We fit out small flats and need a wall-mounted, single-phase consumer unit with breakers.
Our fitters mount it and wire it in place; the cover and end plates are a separate order.

1. Volume: 50,000 a year. It is a mid-priced product: buyers compare prices, but call-backs cost us more.
2. Supply: 230 V, 50 Hz, fused at 40 A, with 6 mm² flexible meter tails. Fault current is up to 6 kA, impulse voltage 4 kV.
3. Circuits: B20, B16, C10, two B10 and B6 in use; B16 and B6 spare. One main switch in the line, and a lamp that shows the board is on.
4. Earth leakage must trip within 300 ms at 30 mA and 40 ms at 150 mA, even with the supply neutral broken. A leak on one circuit must not take off all the others.
5. Protective devices must open on a fault while someone holds the handle up.
6. Wall space, wiring included: 450 mm wide, 340 mm high, 110 mm deep with handles in any position. Without wires it weighs 2.5 kg at most, as one person holds it up.
7. Room for 18 modules of 18 mm on a 35 x 15 rail (IEC 60715), with fronts to DIN 43880. A device can be changed with a screwdriver.
8. The cover has two screws 343 mm apart and a window 46 mm high, centred on their line.
9. The building's trunking stands at the left. The supply and one B10 circuit run above the board, the other circuits below.
10. One wire to each clamp. Device terminals are finger-safe (IP20) with the cover off. The rail bears a screwdriver's push of 100 N.
11. Safety must not depend on earthing the box.
12. We have moulding, press, machining and assembly shops, and suppliers for castings, extrusions, sheet metal, springs, windings, magnets, plating and circuit boards.

## Design

**What the brief fixes**

Four things shape the board: 340 mm of height, one wire to a clamp, leakage protection that works without mains, and contacts that open behind a held handle. Sizes are in mm.

**1. One row, with two leakage groups**

- A second row adds at least a breaker's height of 81. The board with its channels is 308 high, so it would reach 389.
- One residual current device (RCD) for everything would darken the whole flat. Eight combined devices of two modules each take 288; switch and lamp bring that to 324. The rail has 328 free, so nothing is left for distributing the line.
- I use two RCDs, for five and three breakers. The row is 318.4 long.

**2. An insulating tray**

A steel tray needs earthing. Its floor alone, at 1.2 thick, weighs 371 x 227 x 1.2 x 7.85e-6 = 0.79 kg, against 0.22 kg for 2.5 of ABS. That lifts the board from 2.25 to 2.82 kg. The base is therefore one ABS V0 moulding, and the rail a second one in PC-ABS V0.

The rail stands on four screwed pads, 105 apart. A push of 100 N between two pads gives 100 x 105 / 4 = 2,625 N·mm. Counting only two webs of 1.5 x 15, the stress is 2,625 / 112 = 23 MPa. That is for a push on the rail's middle line. A breaker's terminal screw lies 32 off it, which puts about 176 N on the nearer web. By the same sum that web reaches 176 x 105 / 4 / 56 = 82 MPa, more than the 55 or so that PC-ABS bears, so the rail needs more supports under its webs.

**3. Getting wires past the devices**

Circuits leave the breaker tops, but most must go down. In front they would cross the cover's window. Behind the rail there is 6.5 of clear depth, and the thickest wire there is 3.7. Saddles on the floor take cable ties. Extruded PVC channels above and below lead to the left.

**4. One wire to a clamp**

- Looping wires from breaker to breaker puts two in a clamp. Copper combs feed each group from below: the spine is 10 x 1.5 = 15 mm², so 40 A gives 2.7 A/mm². The one pin that feeds it from the RCD is 4 x 1.5 = 6 mm² and has 6.7; its heating is to be tested with the RCD's.
- The switched line must reach both RCDs and the lamp. A brass block has four clamps: one in, three out.
- Each group has its own neutral bar, since its return current must pass its own RCD. The supply neutral has a third bar, and all earths share a fourth.
- The two long bars lie between kerbs on a carrier of PA6-GF30, so that one screw holds each without letting it turn.

**5. Contacts that a held handle cannot keep shut**

A plain toggle ties the contact to the handle. Here the link pushes on a pawl, carried by the rocker and held by a latch. Freeing the latch lets the pawl give way and the rocker open.

- The link's thrust passes 1.3 from the pawl's stud, and the latch holds the pawl 9.1 from it. The latch carries only a seventh of the thrust.
- The latch overlaps by 0.6 at a radius of 7, so about 5 degrees frees it.
- One spring does two jobs, as it bears between the contact's pivot and the rocker's. Its force is 2.8 N/mm x 6 = 16.8 N. At the tip that is 16.8 x 5.5 / 14 = 6.6 N, and the same spring throws the rocker open.

**6. Overload and short circuit in 18 mm**

- Overload bends a bimetal 0.8 thick that carries the current itself. Width and grade change with the rating; a screw sets the trip.
- A short circuit pulls a plunger, which strikes the latch and then the contact. I estimate 420 ampere-turns. With 5.5 turns, B20 strikes at 76 A, or 3.8 times its rating, and C10 at 7.6 times.
- Thirteen steel plates split the arc. At the 325 V peak, each has 25 V to hold.

**7. Leakage trip without mains**

An amplifier fed from the mains is dead when the neutral breaks. Instead, a ring core's winding charges a store on a small board, which empties into a polarised relay. The magnet holds the armature with 2.6 N against a spring of 0.236 N/mm x 9 = 2.1 N, so a small pulse frees it. I estimate 240 ms at 30 mA and 26 ms at 150 mA.

**8. Terminals and changing a device**

A cage draws each wire against a copper tongue. The screwdriver hole is 7.2 and the screw head 7.8, so even a slack screw stays over 3 behind the front. A sprung acetal clip holds each device on the rail, and a screwdriver draws it down.

**Making it**

- Moulded: base, rail, device housings and mechanism parts. There are 400,000 breakers a year, which pays for tools with slides. Glass-filled PBT is used where pins and metal must stay in place. Breakers close as two riveted halves. The wider RCDs have a base and a cover, so that their leads are welded and soldered in the open.
- Stamped: copper plates, contacts and combs; steel cages, yokes, pawls and arc plates.
- Cold headed: clamp screws, studs, plungers and pole cores.
- Extruded and cut: channels, carriers and comb sleeves.
- Sawn, drilled and tapped: brass bars and the line block's body.
- Wound or bent: springs, links and coils.
- Bought: pivot pins, rivets, set screws and nuts, tapping screws, solder pins, neon lamp and resistor, ferrules, markers and cable ties.

**Assembly**

1. Build and calibrate the devices.
2. Screw the rail and the supply neutral's holder to the base, and fit that bar.
3. Clip on the devices from the left, then push in the combs.
4. Screw the base and channels to the wall, and cap the screws.
5. Snap in the lower carrier with its two bars.
6. Lay the wires on the floor first, those behind the rail with bare ends. Then lay the supply, the links and the other circuits.
7. Close the ties, clip on the markers and test with the supply off; the trip tests wait until the cover, channel lids and end plates are on.
8. Snap in the upper carrier last, as it covers the supply neutral's screws.

**Check against the brief**

1. Volume: the processes suit it. Price: not costed.
2. 6 kA and 4 kV: to be tested. The 6 mm² tails are at their limit at a steady 40 A; their heating in the closed channel is to be tested.
3. Circuits, switch and lamp: fitted, but the first RCD is not protected from overload. It is rated 25 A, while its breakers total 62 A and the supply fuse is 40 A; that group's load must be kept to 25 A. Nor is the second once its spares are used, at 16 + 10 + 6 = 32 A. Before release both must be rated 40 A, like the fuse; their current paths and heating have to be worked out and tested, at some cost.
4. Trip times: to be tested; the estimates are within both limits. Leak on one circuit: met, but if the group of five trips, only one B10 stays live until the spares are used.
5. Opening with the handle held: provided by the latch, to be tested.
6. Size: met, 407 x 308 and 98.3 deep with the main switch's handle in mid-swing. Mass: 2.25 kg estimated, to be weighed.
7. Eighteen modules: met, 324 in 328. Fronts to DIN 43880: met, 45 high and 17.9 wide a module. Changing a device: met with a screwdriver, but the group's comb must come out first.
8. Cover: met; posts 343 apart, fronts 45 high on their line.
9. Wire routes: missed in one wire. The upper B10 circuit's earth leaves below, in a common 4 mm² earth with two other circuits; all else is met. That circuit needs its own earth, from a free clamp on the earth bar out through the upper channel. The model still lacks this earth and the 40 A RCDs.
10. One wire to a clamp: met, the fullest bar has 7 wires on 16 clamps. IP20: to be tested. Rail: 23 MPa for a central push, but missed for a push on a terminal, at 82 MPa by the simple sum; before release it needs supports under its webs between the pads, and a test of the whole load path.
11. Insulating box: met by base, rail and channels, which are plastic; the cover and end plates must insulate too.
12. Shops and suppliers: cold heading is in neither list, so a supplier must be found for those parts.

Trade-offs, some still open:

- The bar on the rail stands about 12 from the fifth breaker, so its wires bend tightly and go in with pliers. It must move towards the second RCD, where 7.8 is free.
- The lamp's 1.5 mm² wires rely on the 40 A supply fuse. Its let-through must be checked against their (143 x 1.5)² = 46,000 A²s.
- The braids of the larger breakers bend tightly at their welds; an endurance test must clear them.
- The wires are dressed by hand, and single-insulated cores and the bare neutral and earth bars can be touched until the cover and channel lids are on. A broken supply neutral can make the neutral bars live, so the supply must stay off until these and the end plates are on.

design.py (build123d, millimetres) builds the pieces and their assembly, and ends with product, the parts list, where each made piece names the folder of its shop programs. Its other words: bodies: what moves as one, the first standing still; joins: how the copies of a body hold; joints: a tree, each at 0 in the pose drawn; flexible: thin and springy; stops: copies that meet at the end of a range; loops: pins that close a linkage; couples: gears, screws, belts and cables; followers: pushed along until they touch; springs: their two ends; order: each copy with the way it comes from, and how far; show: about six seconds of the product at work; stands: false if it is held, hung or bolted down; mounted: what a wall, door or bench holds; bends: pressed aside as the other moves; limbs: a latch, tab or flap that bends as part of its piece; carries: the load of its use; yearly: how many are made in a year; spec: the ratings, loads, sizes and flows of such a product; drives: what moves each axis; tools: tool points with their payload; harnesses: wires and cables with their ends, holds and runs, cut to length. Part 1 of 6:

FILE: design.py
"""Single-row consumer unit for 18 modules, wired, with its cover off."""

from collections import Counter, defaultdict, namedtuple
from functools import cache
from math import acos, asin, atan2, copysign, cos, degrees, dist, radians, sin, sqrt, tan

from build123d import *


# Board pieces: X to the right, Y up, Z out from the wall, origin at the middle of the base's back.
# Device pieces: X (u) out from the rail's face, Y (v) up from its middle, Z (w) to the left.
# A corner is (x, y) or (x, y, radius); a pair named for an axis is (from, to).

DRAFT, DEEP_DRAFT, LEAD_IN, DRILL_POINT = 0.5, 1, 10, 140  # degrees
SEAT = 0.05  # play beside a part that lies in a moulded seat
SLIDE = 0.15  # play beside a part that slides
PRESS = 0.08  # interference of a press fit in or of a moulding
PIN_PRESS = 0.02  # and of a pin in a glass-filled one, which more would crack
ROOT_R, EDGE_R = 0.6, 0.5  # in the inside corners of mouldings, and on their outside ones
WEB = 1.2  # a small rib or partition

# ---- Base
BASE_W, BASE_H, BASE_FLOOR, BASE_WALL, BASE_CORNER = 371, 227, 2.5, 2, 2.5  # width and height at the rim
TOWER_DEPTH, TOWER_X, TOWER_Y = 78, 162, 90.5
SIDE_DEPTH, SIDE_Y, SCOOP_R = 44, 81, 40
FLOOR_Y = 108  # the floor's edge between the towers
EDGE_LUGS = [(28, 3), (36, 0), (83, 3), (91, 0)]  # x and distance from that edge; the end plates stand between them
LUG_L, LUG_T, LUG_H = 6, 1.2, 1.5
LAND_H, SIDE_LAND_X, SEAT_LAND_X, SEAT_LAND_Y = 0.5, 178, 153, (82, 101.5)  # raised lands of the floor, along the sides and under the carrier seats
REBATE_W, REBATE_DEPTH = 1, 2
RIB_T, RIB_BEND = 1.2, 0.9  # the towers' ribs, at their tops
GUIDE_X, GUIDE_Y, GUIDE_DEPTH, FIN_DEPTH = (161.5, 166), (99.2, 103.5), 75, 68  # end plate guides in the towers
GUIDE_STEP, GUIDE_STEP_DEPTH = 1.8, 58
WELL_D, WELL_BORE, WELL_DEPTH = 31, 27, 6.5
WELL_X, WELL_UPPER, WELL_LOWER = 138, 83.5, -79.5
SCREWED_WELLS = [(0, WELL_UPPER), (-WELL_X, WELL_LOWER), (WELL_X, WELL_LOWER)]
BLIND_WELLS = [(-WELL_X, WELL_UPPER), (WELL_X, WELL_UPPER)]
WELL_SLOT, WELL_SLOT_LEAN, WELL_SKIN, WELL_LEAD_IN = (16, 4.6), 60, 1, 0.4
BOSS_X, BOSS_Y, BOSS_D, BOSS_HOLE, BOSS_DEPTH = 173.5, 75.5, 8, 3.4, 7
SPIGOT_WALL, RAIL_PAD_D, RAIL_PAD_BORE, RAIL_PAD_HOLE = 1.6, 12, 8, 3.9
HOLDER_BOSS_D, HOLDER_SOCKET, HOLDER_PILOT = 6.5, 3, 2.3  # the bosses stand so deep in the supply neutral holder
SADDLE_L, SADDLE_W, SADDLE_H, SADDLE_WAY, SADDLE_DRAFT = 7, 4.4, 3.3, (3.6, 1.8), 5  # a bridge for a cable tie: its sizes, the way under it, and degrees
SADDLES = {"upper lamp": (-140, 104, 0), "switch": (-110, 97, 0), "entry": (-45, 97, 0), "neutral": (22, 100, -55), "circuit 4": (72, 101, -25), "side": (173, 49, -60),
           "lower lamp": (-125, -102, 0), "circuit 1": (-53, -101, 90), "circuit 2": (-10, -101, 80), "circuits 5 and 7": (92, -101, 70)}  # x, y and the wires' heading
CAP_D, CAP_H, CAP_WALL = WELL_BORE - 0.1, 5, 1
CAP_BARBS, CAP_BARB, CAP_BARB_W, CAP_CREST, CAP_BARB_H = (90, 210, 330), 0.3, 4, 1.2, 1.7  # degrees and sizes

# ---- Cable channels
CHANNEL_W, CHANNEL_DEPTH, CHANNEL_WALL, CHANNEL_R = 40, 17, 1.2, 0.8
LID_GROOVE, LID_LIP, LID_RAMP, LID_RAMP_INSIDE = 1.4, 0.4, (13.4, 14), (12.6, 13.2)  # where the lid clips on: from the side, and from the back
UPPER_CHANNEL_X, UPPER_NOTCH = (-198, 209), ((-14, 24), (-CHANNEL_W, 2), 0)  # the notch: x, y, floor
LOWER_CHANNEL_X, LOWER_NOTCH = (-197, 203), ((-60, 94), (CHANNEL_W / 4, CHANNEL_W), CHANNEL_WALL)  # the notch runs on past circuits 5 and 7, which else would lie under the lid
NOTCH_R = 3.5  # a router's corners
CHANNEL_SLOT_PITCH = 100
UPPER_SLOTS, LOWER_SLOTS = [(96, 14, 6), (121, 8, 4)], [(112, 14, 6), (86, 8, 4)]  # x, length, width
CHANNEL_Y = 134
BASE_Z = CHANNEL_Y + CHANNEL_W / 2

# ---- Rail: IEC 60715 hat 35 x 15
RAIL_Y, RAIL_FACE = 12, 24
RAIL_W, RAIL_DEPTH, RAIL_LIP, RAIL_TROUGH, RAIL_WALL = 35, 15, 1.5, 27, 2.2
RAIL_X = 164.5  # half the free length
RUNG_PITCH, RUNG_W, RUNGS, RUNG_FACE = 35, 9, 10, 22
RUNGS_X = [RUNG_PITCH * (k + 0.5) for k in range(RUNGS // 2)]
SCREWED_RUNGS = RUNGS_X[1::3]
RAIL_SCREWS = [(s * x, RAIL_Y) for s in (-1, 1) for x in SCREWED_RUNGS]
POST_X, POST_W, POST_H, POST_DEPTH, POST_HOLE, POST_PILOT = 171.5, 12.5, 24.5, 68, 9, 3.6
WING_H, WING_T, WING_LEAN, WING_R = 72, 2.8, 4, 16
RAIL_WINDOW, RUNG_BOSS_W, RUNG_PILOT, RUNG_SKIN = 16.6, 7, 2.8, 1.8  # the boss and its pilot
POST_R, CUP_D, CUP_BORE, CUP_H, CUP_FLARE = 2.5, 10.5, 8, 3, 20

# ---- Carriers and brass bars
CARRIER_L, CARRIER_W, CARRIER_DEPTH, CARRIER_Y = 343, 12.5, 14, 91.5
CARRIER_FACE = {1: 55, -1: 65}  # upper, lower
CARRIER_GROOVE, CARRIER_WEB_Z, CARRIER_PILOT, CARRIER_LEAD_IN = 2.4, (-7.5, -3), 2.3, 3.4
CARRIER_KERB, CARRIER_R = 0.8, 0.4  # a bar lies between the two kerbs on its front, and so cannot turn on its one screw
CARRIER_SLOTS_Z, CARRIER_SLOT_W, CARRIER_SLOT_DEPTH = (-2, -6, -10), 2, 2.6  # in each side
SEAT_X, SEAT_L, CATCH_W, TONGUE_SLIT, TONGUE_L = CARRIER_L / 2 + 0.4, 7, 5.2, 2.2, 13.5
LEDGE_GAP = 9  # the ledges under the carrier are one with the flanks
CATCH_REACH, CATCH_PLAY, CATCH_LAND, CATCH_H = 1.4, 0.3, 0.8, 3
BAR_L, BAR_W, BAR_DEPTH, BAR_PITCH = 111, 6.5, 9, 6
BAR_WAYS = [(-50, 5.5), (-41, 5.5)] + [(-32 + BAR_PITCH * k, 3.5 if k % 2 else 4.5) for k in range(15) if k != 9]  # x, bore
BAR_FIXING = -32 + BAR_PITCH * 9
BAR_BORE_Z, BAR_TAP_Z, BAR_DRILL_Z, BAR_FIXING_D, BAR_EDGE_R = 4, 3.2, 2.1, 3.2, 0.4
EARTH_BAR_X, NEUTRAL_BAR_X = -84, 92.5
UPPER_CARRIER_HOLES, LOWER_CARRIER_HOLES = [67], [EARTH_BAR_X + BAR_FIXING, NEUTRAL_BAR_X - BAR_FIXING]
BAR_SCREW_D, BAR_SCREW_PITCH, BAR_SCREW_L, BAR_HEAD_D, BAR_HEAD_H = BAR_SCREW = 4, 0.7, 8, 5.7, 2.6
CLAMP_SCREW_SLOT = (0.9, 1.2)  # width, depth
SHORT_BAR_L, SHORT_BAR_BORE = 52, 4.5
GROUP_WAYS = [6.5 * (k - 3) for k in range(7)]
SUPPLY_WAYS = [BAR_PITCH * (k - 3.5) for k in range(8)]
HOLDER_L, HOLDER_W, HOLDER_WALL, HOLDER_BED, HOLDER_DEPTH = 51, 13.5, 1.8, 15, 26
HOLDER_RIB_X, HOLDER_RIB_T, HOLDER_HOLE = 8, 1.2, 3.2
HOLDER_HOOK_L, HOLDER_HOOK_LAND, HOLDER_SLOT, HOOK_WINDOW_L = 4.5, 0.9, RAIL_LIP + SLIDE, 3
SNAP_W, SNAP_T, SNAP_ROOT, SNAP_REACH, SNAP_PRELOAD, SNAP_ROOM_L = 7.4, 2.4, 12, 1.3, 0.2, 4.8
GROUP_FRAME_T, HOLDER_HEEL = 2.8, (4, 2)  # the heels' length and depth
SNAP_EDGE = SNAP_PRELOAD - RAIL_W / 2
SUPPLY_HOLDER_AT, HOLDER_SCREW_X = (135.5, 90), 18.5
HOLDER_SCREWS = [(SUPPLY_HOLDER_AT[0] + s * HOLDER_SCREW_X, SUPPLY_HOLDER_AT[1]) for s in (-1, 1)]

# ---- The row on the rail
MODULE = 18
SWITCH_X, LAMP_X, BLOCK_X, GROUP_BAR_X = -149.5, -131.5, -104.5, 55.5
RCD_X, RCD_AMPS = [-68.5, 88], 25
BREAKER_X = [-40.5 + MODULE * k for k in range(5)] + [RCD_X[1] + MODULE * (k + 1.5) for k in range(3)]
RATINGS = [("B", 20), ("B", 16), ("C", 10), ("B", 10), ("B", 6), ("B", 16), ("B", 10), ("B", 6)]  # curve and amperes
BREAKERS_OFF = (6, 8)

# ---- Every modular device: DIN 43880 outline, foot for the IEC 60715 rail
HALF, SIDE_WALL, WALL = 8.95, 1.3, 1.5
ROOM = HALF - SIDE_WALL
RIB_W = 3.5  # how near the ribs that hold the metal come to the parting
SHOULDER, NOSE, NOSE_V = 44, 61, 22.5
FOOT_BACK, FOOT_SLOT, FOOT_REACH, FOOT_RECESS = 5.5, 1.55, 1.8, 35.3
FOOT_TOP = RAIL_W / 2
FOOT_BOTTOM, CATCH_V, FOOT_END = FOOT_TOP - FOOT_RECESS, FOOT_TOP - FOOT_REACH, -33
HOOK_BACK, HOOK_HEEL_V, HOOK_POCKET = 4.5, 23, [(-3.2, 19), (0, 19), (0, 33), (-3.2, 23)]
CLIP_W, CLIP_T, CLIP_TRAVEL = 13, 2.6, 2.5
CLIP_REACH, CLIP_LAND, CLIP_RAMP = 1.4, 0.4, 2.3  # off the rail too, the ramp runs past the recess's edge
CLIP_EYE, CLIP_EYE_AT = (2.2, 9), 2.5  # for a screwdriver: its size, and its middle from the end
CLIP_END, LONG_CLIP_END, BLOCK_CLIP_END = -43.5, -48, -38.5  # each eye stands clear of its case
STOP_W, STOP_WAY_W, STOP_BACK, STOP_ARM_T, STOP_PEG = 6.2, 6.4, 1.4, 0.9, 1.5
STOP_BARB, STOP_BARB_V, BARB_WINDOW_W = 0.6, (-25.3, -23.9), 8.8
CLIP_LUG_V, CLIP_LUG_W, CLIP_POCKET_U = (-21.2, -19.2), 6, 2
CLIP_REST_V = CLIP_LUG_V[1] + 0.4  # off the rail the lug stops here; on it, its toe bears on the rail's edge first
RIVET_D, RIVET_GRIP, RIVET_BOSS, RIVET_RECESS = 2, 15, 5.8, 3.8
PIN_D, PIN_PLAY, PIN_BOSS = 2, 0.1, 4
BREAKER_PIN_L, RCD_PIN_L, PIN_SEAT = 15.8, 32, PIN_D - PIN_PRESS  # the pins are pressed in, and stand while the linkage is threaded on
PIN_END_PLAY = 0.3  # in the lid, over the longest needle roller
STUD_L, STUD_KNURL, STUD_HEAD_D, STUD_HEAD_H, STUD_BOSS = 5, 2.5, 3.4, 0.8, 5

# ---- Cage terminals
PLATE_U, PLATE_T, TONGUE_W, PLATE_W = 24, 1.2, 7.4, 11
PLATE_FRONT = PLATE_U + PLATE_T
TONGUE_V = 5.5  # the tongue reaches so far to each side of the screw
CAGE_W, CAGE_H, CAGE_ROOM, CAGE_T, CAGE_BEND = 11.5, 8, 9.3, 1.5, 0.8
CAGE_TOP, CAGE_TRAVEL = CAGE_ROOM + 2 * CAGE_T + SEAT, CAGE_ROOM - PLATE_T
CAGE_BACK, CAGE_RIBS_U = 12.8, (18, 26, 31)
SCREW_D, SCREW_PITCH, SCREW_L, SCREW_HEAD_D, SCREW_HEAD_H = TERMINAL_SCREW = 5, 0.8, 12.5, 7.8, 3
SCREW_CEILING = PLATE_FRONT + SCREW_L + SCREW_HEAD_H + 2 * SEAT  # keeps even a slack screw from the test finger of IP20
MOUTH_U, MOUTH_W, SCREW_WINDOW = (15, PLATE_U), 8, 7.2
MOUTH_LEDGE, MOUTH_LEDGE_T = 1, 0.8  # in each front corner of the mouth: they bear the tongue's tip against the screwdriver

# ---- Combs: pins 4 x 1.5 x 12.5 at 17.8
COMB_PITCH, COMB_PIN_W, COMB_T, COMB_PIN_L, COMB_SPINE = 17.8, 4, 1.5, 12.5, 10
LONG_COMB, SHORT_COMB = 6, 4  # pins
COMB_V, COMB_BEND, COMB_ROOT, SLEEVE_WALL, SLEEVE_PINCH = -41.7, 1.5, 0.8, 1, 0.4

# ---- Breaker
BREAKER_V, BREAKER_SCREW_V = 40.5, 32
MOUTH_L = BREAKER_V - BREAKER_SCREW_V - CAGE_H / 2  # from the case's face to the cage; the same in switch and lamp
BREAKER_RIVETS = [(9, 35), (9, -35), (57.6, 19.1), (46.5, -19.1)]
BREAKER_FRONT = [(NOSE, -NOSE_V, 0.5), (NOSE, -16, 6), (63.6, -8, 12), (60.9, -0.5, 2), (63, 1.8), (NOSE + 0.3, 14), (NOSE, 14), (NOSE, NOSE_V, 0.5)]
BREAKER_FRONT_INSIDE = [(59.5, -21), (59.5, -14.5), (61.4, -10.5), (61.6, -5.5), (59.8, -1.5), (61.2, 3), (59.5, 14), (59.5, 21)]
BREAKER_BAND, SEAM_JOG = (-14.8, -1.2), 3.6  # the nose is parted only beside the handle
HANDLE_AT, HANDLE_ON, HANDLE_SWING = (56, -8), 38, 75
DRUM_D, DRUM_W, DRUM_PLAY, STEM_T, GRIP_W = 14, 10.5, 0.5, 3, 16.8
GRIP = [(9.3, -3.4, 0.6), (16.3, -4.6, 3), (16.3, 1.5, 2), (9.3, 1.5, 0.5)]  # along and across the stem
GRIP_SLOT_END, GRIP_SLOT, GRIP_CORING = 14.7, (-0.9, 0.7), (10.5, 14.3, -2.2, 0, 0.8)
GRIP_LIP_END, GRIP_LIP, GRIP_TONGUE_W = 10.3, 0.3, 10
DRUM_PADS, DRUM_PAD_D, DRUM_PAD_DEPTH = (-5, HANDLE_SWING + 5), 3.4, 0.22  # flats for the marks of on and off

# ---- Trip-free mechanism, switched on. Under load the pins' play lets the rocker back by 2 to 3 degrees, which wipe, reset and striker allow for
CRANK_R, CRANK_ON = 5.4, 118  # 18 degrees past centre: it takes over 3 N to throw the handle off
ROCKER_AT, CONTACT_AT, PAWL_AT, LINK_AT = (44, 7), (35, 8), (51.6, 15.5), (51.1, 10.7)  # the link's thrust passes 1.3 from the pawl's stud
PAWL_RESET = 7  # degrees that the falling handle draws the pawl past the latch, up to its stop
PAWL_STOP_D, PAWL_STOP_ALONG = 3.2, 2.4  # on the rocker; its place up the pawl's back
LINK_D, LINK_LEG, LINK_W, LINK_BEND = 1.4, 4, 6.2, 1.3
ROCKER_W, LATCH_W, PAWL_W = (-4.1, -0.9), (2.3, 4.3), (2.4, 3.9)
CONTACT_T, WIPE, KNOCK = 1.5, 10, 12  # degrees that the contact wipes, and that the striker can knock it back
LATCH_TRIP, RCD_LATCH_TRIP = 12, 17  # degrees to the latch's stop
LATCH_BITE, LATCH_LEDGE, STRUT_EDGE, ROCKER_EDGE = 0.6, 2.8, -2.4, 3.2
LATCH_SEAT, LATCH_LUG, LATCH_SPRING_V = -3.5, 2, 9.5  # from the rocker's pin
PIP_AT, PIP_D, PIP_L = (LATCH_SPRING_V, sum(LATCH_W) / 2), 1.8, 1  # in each end of the latch's spring
STRUT_END, FINGER_AT, FINGER_D, PADDLE_U, PADDLE_V = (7, -0.6), (-7.5, 10), 2, (-13, -11.5), (-6.5, -5.2)  # from the rocker's pin
TIP_AT, TIP_SIZE = (21, 2.5), (3.6, 1, 4)
SPRING_U, SPRING_TOP, SPRING_PEG = 40.5, 1.8, (2.4, 2)
SPRING_GUIDE_L, SPRING_GUIDE_W = 6, 2.3  # the ribs beside a spring: their length, and how near they come to the parting
PARTITION_T, PARTITION_V = 1.1, 0.7  # between the contact spring and the solenoid, which lie on either side of the open gap: over 5 round its end
BACK_LAP_T, BACK_LAP_W = 0.9, 5  # the case laps the seam behind the arc guide: over 7 from live metal to the rail
HANDLE_SPRING_R, HANDLE_SPRING_WIRE, HANDLE_SPRING_PITCH, HANDLE_SPRING_W = 2.5, 0.35, 0.38, -7.4
HANDLE_SPRING_WIND, HANDLE_SPRING_LEGS = 1830, (6, 4)  # degrees; fixed and moving leg
HANDLE_SPRING_PRELOAD = 75  # degrees, with the handle down
PEG_D, PEG_H, STOP_PEG_D = 1.6, 1.2, 2

# ---- Its outlines, from the rocker's pin
ROCKER_PLATE = [(-11.3, -1.2, 2), (-2, -2), (3.2, -6.4, 1.4), (6.6, -5.4, 1.4), (6.6, -0.7, 1.4), (14.2, -0.7, 2.1), (10.2, 11.5, 2.6), (LATCH_LUG, 11.5), (LATCH_LUG, 7), (-2, ROCKER_EDGE, 2), (-11.3, ROCKER_EDGE, 2)]
CROSSBAR, CROSSBAR_CORING, CROSSBAR_HUB_L = [(-11, -1, 1.8), (2.2, -2.3, 2), (2.2, 2.2, 2), (-11, 3, 1.8)], (-6.8, -2.4, -0.4, 1.4), 7.7  # to a second pole
LATCH_STOP_U, LATCH_HUB_L, STUD_DEPTH = 5, 2.5, 3.6
ROCKER_STOP_U, ROCKER_STOP_L, ROCKER_STOP_W = (-9.2, -7.2), 8, -2.6  # the rib that the opening rocker strikes
STRUT_ROOT, LATCH_BACK, LATCH_NECK = (2.9, 0.2, 1), [(LATCH_SEAT, 6.2, 1)], [(-6.5, 5.5, 2), (-5, -0.5, 2)]
PADDLE_TOP, LATCH_BELLY = -4.5, [(-9.5, PADDLE_V[0], 1), (-1.5, STRUT_EDGE, 2)]
PADDLE_W, FINGER_W = 1, -1.5  # where they end
BLADE_BELLY, BLADE_TAIL_U, BLADE_PRONG, BLADE_NOSE = (0.5, -2.7, 1), (2, 10.5), (1.8, 1.2, 1.5), 1.5  # the moving contact, from its stud; the prong's root, tip and length
BLADE_NECK_U, BLADE_BACK = 6, [(2.6, 3, 2.5), (-3, 2.8, 3), (-16.4, -0.5, 1.2)]
BLADE_FACE_U, BLADE_THROAT = (-16, -13), (-11, -2, 1)
BLADE_ANVIL = [(-6.2, -2.3, 0.8), (-5.4, -6.1, 0.7), (-3.8, -6.1, 0.7), (-2.6, -2.6, 0.8)]  # in a breaker: the heel that the striker hits

# ---- Coil springs as outer diameter, wire, fitted length, free length, active coils
CONTACT_SPRING = (4, 0.6, 13, 19, 12)
LATCH_SPRING = (2.4, 0.16, 5.5, 7.5, 10)
PLUNGER_SPRING = (2.2, 0.16, 6.3, 8.6, 10)
CLIP_SPRING = (3.2, 0.5, 9, 11, 9)
BRIDGE_SPRING = (4.4, 0.7, 8, 10.4, 5)
SLIDER_SPRING = (4, 0.5, 12, 20, 11)
RELAY_SPRING = (3.8, 0.3, 6, 15, 7)

# ---- Short-circuit release. The plunger frees the loaded latch at 420 ampere-turns, 3.8 to 4.2 times the rating on curve B and 7.6 times on curve C, and then knocks the contact open
COILS = {"B6": (0.9, 1, 16.5), "B10": (1.2, 1.35, 10.5), "C10": (1.4, 2.5, 5.5), "B16": (1.6, 2.1, 6.5), "B20": (1.8, 2.5, 5.5)}  # bare wire, pitch with room for its enamel, turns
COIL_U, COIL_BORE, COIL_LAP, COIL_BEND = 32, 6.6, 8, 2.2
YOKE_V, YOKE_W, YOKE_T = (-23, -3), 10, 1
TUBE_D, TUBE_BORE, TUBE_TAIL, TUBE_FLOOR = 6.4, 4.9, 3, 1  # the tail keeps the plunger in the yoke's eye over its whole stroke
TUBE_END = YOKE_V[0] - TUBE_TAIL
CORE_L, CORE_CHAMFER, CORE_NECK_D, CORE_HEAD_D, CORE_HEAD_H = 5, 0.2, 5.1, 6.2, 0.6
YOKE_EYES = (TUBE_D + PIN_PLAY, 5)  # for the tube, and for the pole core's knurled neck, which bites into it
PLUNGER_D, PLUNGER_STROKE = 4.7, 2.8
STRIKER_D, STRIKER_L, STRIKER_V, STRIKER_HEAD_D, STRIKER_HEAD_H = 1.5, 14, 0, 4.2, 2

# ---- Overload release. The bimetal is set to free the latch at 1.2 to 1.3 times the rating
BIMETALS = {6: (3, "TB 20110"), 10: (6, "TB 20110"), 16: (5.5, "TB 1577A"), 20: (6, "TB 1555")}  # by amperes: width, grade of DIN 1715
BIMETAL_T, BIMETAL_L, BIMETAL_FOOT_U, BIMETAL_BEND, BIMETAL_GAP = 0.8, 30, (4.2, 9), 2, 0.5  # the gap to the latch's finger, before the calibration screw narrows it
BIMETAL_TRIP, BIMETAL_TIP_L, BIMETAL_TIP_W = 4, 5, 3  # degrees; the tip that passes the latch
BRACKET_V, BRACKET_W, BRACKET_STEP_U = 23.5, 9.6, 20
CALIBRATION_U, CALIBRATION_D, CALIBRATION_L, KEY_WAY = 4.6, 2, 5, 1.2
NUT_FLATS, NUT_H = 4, 1.6
FULCRUM_U, BRACKET_STOP_U = (16.5, 18.5), (20.5, 22.5)  # ribs below and above the bracket's leg
BRAIDS = {6: (0.75, 1.2), 10: (1, 1.4), 16: (1.5, 1.7), 20: (2.5, 2.2), 25: (3, 2.4)}  # by amperes: mm2 and diameter
BRAID_AT, BRAID_ALONG, BRAID_L = (30, 8), 24, 33  # its welds on the moving contact and along the bimetal, and its free length
RCD_BRAID_AT, RCD_BRAID_L = (30, 6.5), 23

# ---- Fixed contact and arc chute
FIXED_LEG_V, LOWER_PLATE_TOP = -9, -15
PLATE_REACH = BREAKER_SCREW_V + LOWER_PLATE_TOP
CHUTE_U, CHUTE_V, CHUTE_W = 4.2, (-20.5, -5.5), 13.2
ARC_PLATES, ARC_PITCH, ARC_T, ARC_TAB, CHEEK_T = 13, 1.5, 0.8, 5, 1
ARC_NOTCH = (7, 1.4, 6)  # mouth, root, depth
CHUTE_END = CHUTE_U + ARC_PITCH * (ARC_PLATES - 1) + ARC_T
GUIDE_U, GUIDE_W, GUIDE_V, GUIDE_LAP_U = 2.9, 8, (-13.5, 1), 8.3  # the arc guide, along the chute
HORN_U, HORN_V, HORN_FOOT_V = 15, (10, 14), 17  # its horn beside the open contact
RUNNER_KNEE_U, RUNNER_END = 13.5, (22.8, -4.6)  # the fixed contact's runner hooks back to the last plate, so that the arc stands across all of them
CHUTE_STOPS_U, FIXED_STOP_V, GUIDE_STOP_V = ((8, CHUTE_END), (5.2, 13)), (-3, 0), (-3, 0)  # ribs of the case
GAS_VENT_U, GAS_VENT_W = (3.8, 5.8), 10

# ---- Residual current device
RCD_HALF, RCD_WALL, RCD_SCREW_V, RCD_POLE_W = 17.95, 1.4, 33, 7.8
RCD_ROOM = RCD_HALF - RCD_WALL
SEAM_LOW, SEAM_HIGH = 22, 33
RCD_SEAM = [(SEAM_HIGH, -42), (SEAM_HIGH, -27), (SEAM_LOW, -20), (SEAM_LOW, 20), (SEAM_HIGH, 27), (SEAM_HIGH, 42)]
RCD_DRUM_W = (RCD_POLE_W + DRUM_W / 2 - 12.8, RCD_POLE_W + DRUM_W / 2)
RCD_CHAMBER_V = RCD_SCREW_V - TONGUE_V
SHIELD_REBATE = (3.5, 0.9)  # for a terminal shield, at each corner: along v and w
SHIELD_CATCH_U, SHIELD_CATCH_DEPTH = (18, 22), 1  # a notch in each rebate
COVER_SCREW_U, SCREW_GROOVE_W, RCD_PILOT, RCD_SCREW_HOLE, RCD_BOSS_D = 24, 4.4, 1.8, 2.4, 5
SHROUD_U, SHROUD_D = 26, 4  # a spigot of the cover takes each screw past the seam and the cages
PILOT_CORINGS, PILOT_CORING_W, HOLD_DOWN_V, HOLD_DOWN_W = ((-4.4, -2.2), (2.2, 5.8)), 3.4, 24.8, -4.5  # in the cover: from each screw; the rib over the frame
HOOK_BAYS, HOOK_BAY_W, PEDESTAL_V, PEDESTAL_W = (-10.5, 0, 10.5), 9, (-8.6, -3.2), (10.6, 13.1)  # in the base
CRADLE_T, CRADLE_U, CRADLE_W = 2, 8.5, 4  # two ribs under the ring core
KEYWAY_V, KEYWAY_TAPER = (-23.5, -20.5), 5  # two lugs that take the divider's edge, and so keep the ring core from turning
FINGER_RECESS = [(NOSE + 1, -21.2), (NOSE - 0.3, -21), (NOSE - 0.3, -16, 3), (NOSE + 1, -13.4)]  # in the front, below the drum
RCD_DRUM_LAND, LEVER_WAY = 5, 9  # its bore's parallel length; how far the works slide along the lever as it goes through the cover
BUTTON_AT, BUTTON_SIZE, BUTTON_TRAVEL = (18, 6.7), (5.2, 10), 1.9  # v and w
BUTTON_PROUD, BUTTON_R = 1.4, 0.9
BUTTON_FLANGE, BUTTON_CORING, BUTTON_STEM_W = (5.4, 10.6, 1), (2.2, 6), (1.5, 3.4)
DECK_U, FRAME_WALL, SPRING_WALL_U = (PLATE_FRONT, 27), 1.8, 44  # the frame
FRAME_CHEEK = [(DECK_U[1], -22), (SPRING_WALL_U, -16, 3), (58.8, -14, 3), (58.8, -3, 2), (47.5, 11, 3), (DECK_U[1], 13)]
DOVETAILS_V, DOVETAIL_W = (8.5, -18), (5, 3.6)  # of the side plate in the deck: their places, their tip and neck
BARRIER_LOW, BARRIER_LUG_V = [(DECK_U[1], -24), (41, -20), (41, -4.2)], (-4, -1)  # between the poles; its lug holds the handle's spring
BARRIER_HIGH, BARRIER_W = [(29, -0.8), (29, 14), (DECK_U[1], 14)], (RCD_DRUM_W[0] - 3, RCD_DRUM_W[0] - 1.1)
BUFFER_U, BUFFER_W = 37, -4.6  # the wall that the opening crossbar strikes: its top and its far end
CONTACT_WAY = (TIP_AT[1], 14.7, 5)  # through the deck: v and width
BRAID_WAY_V, BRAID_WAY_W, BRAID_WAYS = (16.4, 23.8), 3.6, {1: 11.7, -1: -9.6}  # slots in which the braids swing clear: v, width, and w by side
RCD_CONTACT_U, RCD_CONTACT_W = (12.3, 26.9), 7  # the fixed contact
RISER_V, INLET_END_U, OUTLET_FOOT_V, OUTLET_FOOT_W = 26, 17, (-23.7, -20), 14  # the terminal plates turn back behind the deck
RING_AT, RING_D, RING_BORE, RING_L, WINDING_T = (15, -10.5), 19.4, 10.2, 14.4, 0.5  # the ring core's box, and the winding on it
RING_WALL, RING_PLAY, RING_TAPE_W = 0.6, 0.15, 13
WINDING_ENDS_R = (RING_D + RING_BORE) / 4
PRIMARY_D, PRIMARY_BEND, PRIMARY_W = 2.5, 2.6, 2.9
DIVIDER_L, DIVIDER_HEAD, DIVIDER_T = 18, 8.8, 0.8
BOARD_U, BOARD_V, BOARD_W, BOARD_T = 5.5, (8.8, 23.7), 31, 1.6
BOARD_SCREW_AT, BOARD_HOLE, BOARD_CORNER = (11.8, 0), 2.4, 1
BOARD_PADS = {"sensing start": (10.6, 13.4), "sensing end": (14.2, 13.4), "coil start": (18.2, 13.4), "coil end": (21.8, 13.4),
              "line outlet": (11.5, -13.4), "leaf": (21.5, -13.4)}  # v and w of each lead's hole
CELL_U, CELL_V, CELL_W, CELL_WALL, CELL_APRON_V = (12.2, PLATE_FRONT - SEAT), (1.4, 15.9), 10.2, 1.2, 0  # an arc cell round each contact
FLUE_V, FLUE_WALL = (3.8, 7.4), 1  # takes each cell's gas to vents of its own
CELL_PEGS, CELL_PEG_D, CELL_POST_D = [(11, -5.6), (11, 5.6)], 1.5, 2.8  # in the board
FORKS, FORK_V, FORK_PITCH, FORK_U, FORK_W, FORK_NOTCH = 4, 5.6, 2, 15.2, 8, (5, 2)  # its arc plates, which leave over 5 of air across the open pole; the notch's width and root
VENT_V, VENT_W, HOOK_LIP_W = (4.5, 6.7), (4.8, 10.8), (2, 14)
LEAD_LANE_W, LEAD_NOTCH, LEAD_NOTCHES = 15.5, 2.4, [(15, -1), (15, 1), (-24.6, 1)]  # the notches in the deck: v and side
LEAD_CLIP_V, LEAD_CLIP_W, LEAD_CLIP_L, LEAD_CLIP_T = (4, 7), 14.3, 3.2, 1  # a pair of prongs on each side of the arc chamber
LEAD_CLIP_SLOTS = {1: 1.6, -1: 1.1}  # by side: a little narrower than the leads that are pressed in
LEAF_U, LEAF_V, LEAF_W, LEAF_T, LEAF_HOLE, LEAF_PRELOAD = 40.8, (18.2, 24.2), (-15.6, 8.5), 0.25, 2, 0.4  # 3.9 N on the button as it makes contact
LEAF_KERB, LEAF_ROOT = 0.9, 1.8  # the leaf bends from so far beyond its stake
STAKE_AT, STAKE_D, STAKE_HEAD_D, STAKE_HEAD_H = (sum(LEAF_V) / 2, -13.6), LEAF_HOLE - 0.1, 3.2, 1
TEST_STUD_AT, TEST_STUD_U, TEST_POST_D = (STAKE_AT[0], 7.5), 36.3, 4.4  # 1 behind the leaf's tip

# ---- Its polarised relay, which needs no mains; z counts up from the pole faces
RELAY_V, RELAY_Z, RELAY_PLAN, RELAY_WALL, RELAY_END = -8, (-16, 6), (9.9, 13.4), 0.8, 1
POLE_T, POLE_W, POLE_Y, POLE_BEND = 1.5, 4, 3, 1
SHUNT_GAP = 0.01  # between the yoke's foot and the other pole: a film of epoxy, gauged by glass beads
ARMATURE_PLAN, RELAY_STROKE, RELAY_PIN_D, RELAY_PIN_V, RELAY_SPIGOT_D = (5.6, 9), 3.4, 4, 0.3, 2  # the stroke frees the latch wherever the contacts touch
MAGNET_T, MAGNET_GAP = 2, 0.5
BOBBIN_PLAN, BOBBIN_FLANGE, BOBBIN_WALL, BOBBIN_PEG_D, RELAY_WINDING_T = (8, 11.5), 0.8, 0.6, 2.8, 1.3
TAGS_AT, TAG_D, TAG_L, TAG_GRIP = [(-3, 1.4), (-3, 4.6)], 0.6, 7, 2  # the winding's solder pins
RESET_W, RESET_T, RESET_FINGER, RESET_FINGER_W, RESET_HORN = -3, 1.6, (29.6, 32.2), 6.9, 1.2  # the springy lever that shuts the relay again
RESET_CAM_AT, RESET_CAM_D, RESET_SPRING = (7.6, -3.9), 2.4, 0.4  # on the rocker; so far it drives the lever on after the relay has shut

# ---- Main switch and lamp
TALL_V, TALL_SCREW_V = 44, 35.5
SWITCH_STEP_V, SWITCH_STEP = 29.7, 0.4  # on each shoulder
LAMP_BROW_U, LAMP_BROW_V = 32, 45  # the lamp is taller in front
FLUTE_V, FLUTE_W, FLUTE_DEPTH = (-41, -27), 1.6, 0.4
SHIELD_NOTCH_U, SHIELD_NOTCH_V, SHIELD_NOTCH_DEPTH = 39, (31, 35), 0.5  # in the lamp's sides, at each shoulder
TALL_RIVETS = [(7, 30), (8.5, -30), BREAKER_RIVETS[-1], (52, 12)]
SWITCH_AT, SWITCH_SWING, SWITCH_CRANK_ON, SWITCH_BAND_TOP = (58.5, -1), 74, 191, 7.5
SWITCH_DRUM_D, SWITCH_DRUM_W, SWITCH_ARM, SWITCH_GRIP_D, SWITCH_GRIP_W = 15, 9.4, 12.6, 5.8, 17.4
SLIDER_BACK, SLIDER_H, SLIDER_W = 18.5, 5, 10.5
BRIDGE_L, BRIDGE_W, BRIDGE_T, BRIDGE_TIP_V, PLATE_GAP = 20, 7.5, 1.2, 7.5, 10
BRIDGE_WIPE, BRIDGE_PEG_D, BRIDGE_PEG_H = 0.8, 2.6, 0.6
SLIDER_WAY_U, SLIDER_WAY_W, SLIDER_RIB_U, SLIDER_NOSE = (32.5, 46.5), 2, 37, 2.2
SWITCH_SEAT_V, LAMP_SEAT_V, SWITCH_LUG_R, SWITCH_LUG_W = 15.5, 25.5, (6, 9.1), 4  # the plates' seats, and the handle's stops
FINGER_RIBS, FINGER_RIB_R, FINGER_RIB_D, FINGER_RIB_W, SEAL_HOLE = range(-75, 76, 25), 2.7, 0.9, 8, 2.4  # on the grip
LABEL_V, LABEL_T, LABEL_R, NAIL_RIDGE = (-NOSE_V, -10), 1.2, 0.4, 0.5
LABEL_RIM_W, LABEL_PANE_H = 1.3, 0.25  # the pane stands proud of a rim along each side
LABEL_NECK, LABEL_FOOT = 2, (4.4, 8)
LENS_V, LENS_H, LENS_W, LENS_PROUD, LENS_WALL, PRISMS, PRISM_H = -0.7, 14.4, 13.6, 6, 1.2, 5, 0.8
LENS_FLANGE, LAMP_CRADLE_T, NEON_CRADLES, LAMP_LEAD_V = 1, 1.8, 6, 21
NEON_U, NEON_D, RESISTOR_AT, RESISTOR_SIZE = (47.5, 63.5), 6, (36, -9), (2.5, 6.5)
LEAD_D, NEON_LEAD_PITCH = 0.6, 3  # the leads of neon and resistor
NEON_PLAY = 0.3  # all round the blown bulb, which lies on a bead of silicone in the case's cradle

# ---- Line block
BLOCK_W, BLOCK_V, BLOCK_FRONT, BLOCK_FLOOR = 28.5, (-19.5, 16.5), 37, 3.5
BLOCK_FOOT_W, BLOCK_FOOT_TOP, HOOD_WALL, HOOD_ROOF = 22, 22.5, 1.4, 2
BLOCK_RIM, BLOCK_PAN, BLOCK_RIB_T, CHIMNEY_TIE = 1.2, 2, 1.6, 5.5
HOOD_CATCH_U, HOOD_CATCH_L, HOOD_BARB, HOOD_CATCH_PLAY = (5.5, 7.5), 8, 0.7, 0.25  # a barb of the foot snaps into a window in each side
CHIMNEY_D, CHIMNEY_BORE, CHIMNEY_PROUD = 8.6, 7, 0.8  # round each screw
FUNNEL_D, FUNNEL_BORE, FUNNEL_L = 10.5, 8, 2.5  # round each upper wire
HOOD_MARKER_V, HOOD_MARKER_W, HOOD_MARKER_DEPTH = -10.8, 5.6, 1
HOOD_TAB_V, HOOD_TAB_W, HOOD_TAB_H, HOOD_EYE_V, HOOD_EYE_W = (-18, -9.5), 8, 0.4, (-16.8, -13.2), 5.2
BLOCK_WAY_W, BLOCK_SCREWS_V, BLOCK_BORE_U, BLOCK_BORE = 7.6, (6.2, -6.2), 19, 7.5
BRASS_U, BRASS_H, BRASS_W, BRASS_TAP_U, BRASS_DRILL_U = (12, 28), 22, 25, 17.6, 16.3  # drill and tap run out in the wire's way, and leave its floor whole
BLOCK_SCREW_D, BLOCK_SCREW_PITCH, BLOCK_SCREW_L = 6, 1, 10

# ---- Wires: single cores for 450/750 V and 90 C (H07Z), and the cores of one sheathed cable
Core = namedtuple("Core", "mm2 d copper kind ferrule", defaults=[None])  # copper: as thick as it is clamped, with any ferrule's tube
THICK, MEDIUM, THIN = Core(6, 4.8, 3.1, "stranded XLPE"), Core(2.5, 3.7, 1.8, "solid XLPE"), Core(1.5, 3, 1.4, "solid XLPE")
THICK_FLEX, EARTH_FLEX, THIN_FLEX = Core(6, 4.8, 3.9, "flex XLPE", "Green"), Core(4, 4.2, 3.2, "flex XLPE", "Orange"), Core(1.5, 3, 2, "flex", "Black")
SUPPLY_AMPS, LAMP_AMPS, TEST_AMPS, TRIP_AMPS = 40, 0.001, 0.07, 0.01
FERRULE_TUBES, FERRULE_WALL, FERRULE_L, FERRULE_CONE, COLLAR_T = {6: 12, 4: 10, 1.5: 10}, 0.2, 7, 2, 0.7  # DIN 46228-4: the tube's length by mm2, its wall, and the collar
FERRULE_GAP = 2.2  # tube that shows before a bar, so that the collar clears the carrier's kerb
MARKERS, MARKER_L, MARKER_T, MARKER_MOUTH = {6: "Large", 2.5: "Medium", 1.5: "Small"}, 4, 0.8, 0.6  # by mm2; the mouth as a share of the wire
TIE_W, TIE_T, TIE_HEAD = 2.5, 1, (4.7, 5, 4)
CARRIER_TIES_X, LOOM = (-8, 35), [MEDIUM, MEDIUM, THIN, THIN, THIN]
SHEATH_D, SHEATH_END, CHANNEL_EXIT = 8, (6, -8, 6), 15  # degrees at which the wires turn out of a channel's end
TOP, FOOT = 1, -1

# ---- Thread-forming screws as diameter, length
TAPPING = {"Wall screw": (4.2, 32), "Rail screw": (3.5, 13), "Bar fixing screw": (2.9, 19), "Holder screw": (2.9, 9.5), "Cover screw": (2.2, 9.5), "Board screw": (2.2, 6.5)}


# ================================================================ Sketch and feature helpers

SIDE = Plane.YZ  # sketches (y, z), runs along x
LEVEL = Plane.ZX  # sketches (z, x), runs along y


def turned(point, angle, about=(0, 0)):
    x, y, a = point[0] - about[0], point[1] - about[1], radians(angle)
    return (about[0] + x * cos(a) - y * sin(a), about[1] + x * sin(a) + y * cos(a), *point[2:])


def plus(point, by):
    return (point[0] + by[0], point[1] + by[1], *point[2:])


def minus(point, by):
    return (point[0] - by[0], point[1] - by[1], *point[2:])


def heading(a, b):
    return degrees(atan2(b[1] - a[1], b[0] - a[0]))


def span(size, middle=0):
    return (middle - size / 2, middle + size / 2)

def rect(x0, x1, y0, y1, r=0):
    return [(x0, y0, r), (x1, y0, r), (x1, y1, r), (x0, y1, r)]


def flipped(corners, sx=1, sy=1):
    return [(sx * c[0], sy * c[1], *c[2:]) for c in corners]


def both_sides(corners):
    """A half outline and its mirror image across x = 0."""
    return corners + flipped(corners, sx=-1)[::-1]


def both_ends(corners):
    """An outline and its mirror image across y = 0."""
    return [corners, flipped(corners, sy=-1)]


def around(corners):
    points = [Vector(c[0], c[1]) for c in corners]
    return zip(points[-1:] + points[:-1], points, points[1:] + points[:1], [c[2] if len(c) > 2 else 0 for c in corners])


def rounded(before, corner, after, r):
    """Start, middle and end of the arc that rounds a corner."""
    if r <= 0:
        return [corner]
    a, b = (before - corner).normalized(), (after - corner).normalized()
    half = radians(a.get_angle(b)) / 2
    return [corner + a * (r / tan(half)), corner + (a + b).normalized() * (r / sin(half) - r), corner + b * (r / tan(half))]


def chain(stations):
    edges = []
    for here, there in zip(stations, stations[1:]):
        if len(here) == 3:
            edges.append(Edge.make_three_point_arc(*here))
        if (there[0] - here[-1]).length > 1e-6:
            edges.append(Edge.make_line(here[-1], there[0]))
    return Wire(edges)


def sketch(corners):
    stations = [rounded(*c) for c in around(corners)]
    return Face(chain(stations + stations[:1]))


def inset(corners, by):
    way = 1 if sum(a.cross(b).Z for a, b, _, _ in around(corners)) > 0 else -1
    moved = []
    for before, corner, after, r in around(corners):
        a, b = (corner - before).normalized(), (after - corner).normalized()
        point = corner + Vector(-a.Y - b.Y, a.X + b.X) * (way * by / (1 + a.dot(b)))
        moved.append((point.X, point.Y, r and max(r - by * (1 if a.cross(b).Z * way > 0 else -1), 0)))
    return moved


def strip(line, t, r):
    """The edge view of a strip of thickness t, bent along a middle line with inside radius r."""
    points = [Vector(p) for p in line]
    ways = [(b - a).normalized() for a, b in zip(points, points[1:])]
    sides = {1: [], -1: []}
    for point, a, b in zip(points, ways[:1] + ways, ways + ways[-1:]):
        for side, corners in sides.items():
            at, turn = point + Vector(-a.Y - b.Y, a.X + b.X) * (side * t / 2 / (1 + a.dot(b))), a.cross(b).Z * side
            corners.append((at.X, at.Y, 0 if abs(turn) < 1e-9 else r if turn > 0 else r + t))
    return sides[1] + sides[-1][::-1]


def pad(outlines, start, end, draft=0, on=Plane.XY, mode=Mode.ADD):
    """Extrudes an outline, or a list of them; with draft it narrows from start to end."""
    plane, way = on.offset(start), on.z_dir * (1 if end > start else -1)
    faces = [plane * sketch(corners) for corners in (outlines if isinstance(outlines[0], list) else [outlines])]
    if not draft:
        extrude(faces, amount=abs(end - start), dir=way, mode=mode)
        return
    prisms = [extrude(face, amount=abs(end - start), dir=way, mode=Mode.PRIVATE).solid() for face in faces]
    add([p.draft([f for f in p.faces() if abs(f.normal_at().dot(way)) < 0.5], Plane(plane.origin, z_dir=way), draft) for p in prisms], mode=mode)


def pocket(outlines, start, end, draft=0, on=Plane.XY):
    pad(outlines, start, end, draft, on, Mode.SUBTRACT)


def boss(at, d, start, end, draft=0, on=Plane.XY, mode=Mode.ADD):
    """A round pad at a point, or at each of a list; with draft it narrows from start to end."""
    length, way, standing = abs(end - start), on.z_dir * (1 if end > start else -1), (Align.CENTER, Align.CENTER, Align.MIN)
    with Locations([Plane(on.from_local_coords((x, y, start)), x_dir=on.x_dir, z_dir=way) for x, y in (at if isinstance(at, list) else [at])]):
        if draft:
            Cone(d / 2, d / 2 - length * tan(radians(draft)), length, align=standing, mode=mode)
        else:
            Cylinder(d / 2, length, align=standing, mode=mode)


def bore(at, d, start, end, draft=0, on=Plane.XY):
    boss(at, d, start, end, draft, on, Mode.SUBTRACT)


def hollow(outlines, start, end, draft=DRAFT, on=Plane.XY, r=ROOT_R):
    """A pocket whose floor is rounded into its walls."""
    with BuildPart(mode=Mode.PRIVATE) as room:
        pad(outlines, start, end, draft, on)
        fillet([edge for edge in room.edges() if abs(on.to_local_coords(edge.center()).Z - end) < 1e-6], r)
    add(room.part, mode=Mode.SUBTRACT)


def rooted_boss(at, d, floor, top):
    """Round pads along Z with draft, each rounded into the floor that it stands on."""
    root = [(d / 2 + 2 * ROOT_R, floor - ROOT_R), (d / 2 + 2 * ROOT_R, floor), (d / 2, floor, ROOT_R)]
    post = revolve(Plane.XZ * sketch([(0, floor - ROOT_R), *root, (d / 2 - (top - floor) * tan(radians(DEEP_DRAFT)), top), (0, top)]), Axis.Z, mode=Mode.PRIVATE)
    with Locations(at):
        add(post)


def twin(feature, shape, wide, middle=0, draft=DRAFT, on=Plane.XY):
    """A pad, pocket, boss or bore that runs both ways from the parting. shape: its outlines, or its place and diameter."""
    for end in span(wide, middle):
        feature(*(shape if isinstance(shape, tuple) else [shape]), middle, end, draft, on)


def spun(corners):
    """Revolves an outline of (radius, z) about Z."""
    revolve(Plane.XZ * sketch(corners), Axis.Z)


def bent_wire(line, d, r):
    points = [Vector(p) for p in line]
    path = chain([points[:1], *(rounded(*three, r) for three in zip(points, points[1:], points[2:])), points[-1:]])
    sweep(Face(Wire.make_circle(d / 2, Plane(points[0], z_dir=points[1] - points[0]))), path)


def wound_wire(r, pitch, turns, d, legs, lap=0, bend=0):
    """A right-handed coil about Z that starts on +X, with a straight, level leg at each end; a lap is bent inward from each leg."""
    helix, steps = Edge.make_helix(pitch, pitch * turns, r), round(2 * turns)
    edges, tips = [helix.trim(k / steps, (k + 1) / steps) for k in range(steps)], []
    for end, outward, leg in zip((helix @ 0, helix @ 1), (-(helix % 0), helix % 1), legs):
        level = Vector(outward.X, outward.Y).normalized()
        knee = end + (outward + level) * (d / 4)
        corner, inward = knee + level * (leg - d / 2), -Vector(end.X, end.Y).normalized()
        tips.append(Plane(corner + inward * lap, z_dir=inward if lap else level))
        elbow = [rounded(knee, corner, tips[-1].origin, bend)] if lap else []
        edges += [Edge.make_tangent_arc(end, outward, knee), *chain([[knee], *elbow, [tips[-1].origin]]).edges()]
    sweep(Face(Wire.make_circle(d / 2, tips[0])), Wire(edges))


def cross_recess(top, size, depth):
    for on in (Plane.XZ, Plane.YZ):
        pocket(both_sides([(size / 2, top), (size / 8, top - depth)]), *span(size / 5), on=on)


# ================================================================ Linkages

def crank_pin(handle_turn):
    return plus(HANDLE_AT, turned((CRANK_R, 0), CRANK_ON + handle_turn))


LINK_L = dist(crank_pin(0), LINK_AT)
SPRING_SEAT = SPRING_TOP - CONTACT_SPRING[2]
CLIP_SEAT, CLIP_SPRING_U = CLIP_LUG_V[0] - CLIP_SPRING[2], (CLIP_POCKET_U - FOOT_SLOT) / 2
PEG_R = HANDLE_SPRING_R + (HANDLE_SPRING_WIRE + PEG_D) / 2
FIXED_PEG = plus(HANDLE_AT, (-PEG_R, HANDLE_SPRING_LEGS[0] - 1))
DRUM_PEG = turned((PEG_R, HANDLE_SPRING_LEGS[1] - 1), 180 + HANDLE_SPRING_WIND)


def corner_angle(corner, arm, pin):
    """At a pivot: the degrees between the crank's pin and the link's other eye, which lies at the end of that arm."""
    reach = dist(corner, pin)
    return degrees(acos((arm**2 + reach**2 - LINK_L**2) / (2 * arm * reach)))


def rocker_turn(handle_turn, pawl_turn):
    """Degrees by which the rocker follows the handle from ON."""
    pin, eye = crank_pin(handle_turn), turned(LINK_AT, pawl_turn, PAWL_AT)
    return heading(ROCKER_AT, pin) + corner_angle(ROCKER_AT, dist(ROCKER_AT, eye), pin) - heading(ROCKER_AT, eye)


ROCKER_OPEN = rocker_turn(-HANDLE_SWING, PAWL_RESET)


def with_rocker_open(corners):
    return [plus(turned(corner, ROCKER_OPEN), ROCKER_AT) for corner in corners]


def pawl_trip(handle_turn):
    """Degrees by which the freed pawl gives way until the rocker is open."""
    pin, pivot = crank_pin(handle_turn), turned(PAWL_AT, ROCKER_OPEN, ROCKER_AT)
    return round(heading(pivot, pin) - corner_angle(pivot, dist(PAWL_AT, LINK_AT), pin) - heading(PAWL_AT, LINK_AT) - ROCKER_OPEN, 1)


def switch_crank_pin(handle_turn):
    return plus(SWITCH_AT, turned((CRANK_R, 0), SWITCH_CRANK_ON + handle_turn))


def slider_pin(handle_turn):
    u, v = switch_crank_pin(handle_turn)
    return (u - sqrt(LINK_L**2 - (v - SWITCH_AT[1]) ** 2), SWITCH_AT[1])


BRIDGE_U = PLATE_FRONT + 2 * TIP_SIZE[1]
RESET_LIFT = round(degrees(RELAY_STROKE / (HANDLE_AT[0] - RESET_FINGER[1])) + 0.5)


# ================================================================ Enclosure

def catch_window(s):
    """The way from the back up to a carrier's catch, between the ledges, as it is at the catch"""
    return rect(SEAT_X - SEAT_L - BASE_WALL, SEAT_X, *span(LEDGE_GAP, s * CARRIER_Y))


def barb_windows():
    """The ways from the back into the wells' walls, where the caps' barbs catch"""
    window = rect(WELL_BORE / 2 - CAP_WALL, WELL_BORE / 2 + CAP_BARB + 0.2, *span(CAP_BARB_W + 1))
    return [[plus(turned(c, angle), at) for c in window] for at in SCREWED_WELLS for angle in CAP_BARBS]


def at_saddles(long, wide):
    return [[plus(turned(c, angle), (x, y)) for c in rect(*span(long), *span(wide))] for x, y, angle in SADDLES.values()]


def saddle_ways(feature):
    """The way for a tie under each saddle, cored from the back"""
    feature(at_saddles(SADDLE_WAY[0], SADDLE_W + TIE_T), 0, BASE_FLOOR + SADDLE_WAY[1], SADDLE_DRAFT)


BASE_LEAN = tan(radians(DEEP_DRAFT))
BASE_RIM = rect(*span(BASE_W), *span(BASE_H), BASE_CORNER)
BASE_INSIDE = rect(*span(BASE_W - 2 * BASE_WALL), *span(BASE_H - 2 * BASE_WALL), BASE_WALL)
SCOOP = both_sides([(SIDE_Y, SIDE_DEPTH), (TOWER_Y - 1.5, GUIDE_STEP_DEPTH, SCOOP_R), (TOWER_Y, TOWER_DEPTH + 1)])
GUIDE_WINDOW = rect(GUIDE_X[0] - GUIDE_STEP + RIB_T / 2, GUIDE_X[1] - RIB_T / 2, GUIDE_Y[0] + RIB_T / 2, GUIDE_Y[1] + BASE_WALL, ROOT_R)


def rib(outlines, top):
    """A rib of the base, from its outline at the top down to the floor."""
    pad(outlines, top, BASE_FLOOR, -DRAFT)


def end_plate_guides():
    """In each tower a fin that turns into a J, the groove for an end plate. Below its step the J is wider, and cored from the back."""
    (leg, fin), (bottom, tip), wall = GUIDE_X, GUIDE_Y, BASE_H / 2 - BASE_WALL
    rib(both_ends(strip([(fin, wall), (fin, bottom), (leg, bottom), (leg, tip)], RIB_T, RIB_BEND)), GUIDE_DEPTH)
    rib(both_ends(rect(leg - RIB_T / 2 - GUIDE_STEP, fin, bottom - RIB_T / 2, tip, RIB_BEND)), GUIDE_STEP_DEPTH)
    pocket(both_ends(GUIDE_WINDOW), GUIDE_STEP_DEPTH - RIB_T, 0, -DRAFT)
    with BuildPart(mode=Mode.PRIVATE) as over_fins:
        pad(both_ends(rect(*span(2 * RIB_T, fin), tip, BASE_H)), GUIDE_DEPTH, FIN_DEPTH, DRAFT)
        pad(BASE_INSIDE, TOWER_DEPTH, BASE_FLOOR, DEEP_DRAFT, mode=Mode.INTERSECT)
    add(over_fins.part, mode=Mode.SUBTRACT)


def carrier_seat(s):
    """A back with two flanks beside the carrier and two ledges under it; its middle is a tongue with a catch."""
    middle, face, front = s * CARRIER_Y, CARRIER_FACE[s], SEAT_X - SEAT_L
    bed, back, flanks = face - CARRIER_DEPTH, SEAT_X + RIB_T / 2, span(CARRIER_W + RIB_T + 4 * SLIDE, middle)
    rib(strip([(front, flanks[0]), (back, flanks[0]), (back, flanks[1]), (front, flanks[1])], RIB_T, ROOT_R), face + CATCH_H)
    rib(rect(front + ROOT_R, back, *flanks), bed)
    pocket([rect(*span(3 * RIB_T, back), *span(TONGUE_SLIT, y)) for y in span(CATCH_W + TONGUE_SLIT + 2 * SLIDE, middle)], face + CATCH_H, face - TONGUE_L, DRAFT)
    pad([(face + CATCH_PLAY, back), (face + CATCH_PLAY, SEAT_X - CATCH_REACH), (face + CATCH_LAND, SEAT_X - CATCH_REACH), (face + CATCH_H, back)], *span(CATCH_W - SLIDE, middle), on=LEVEL)
    pocket(catch_window(s), face + CATCH_PLAY, 0, -DRAFT)
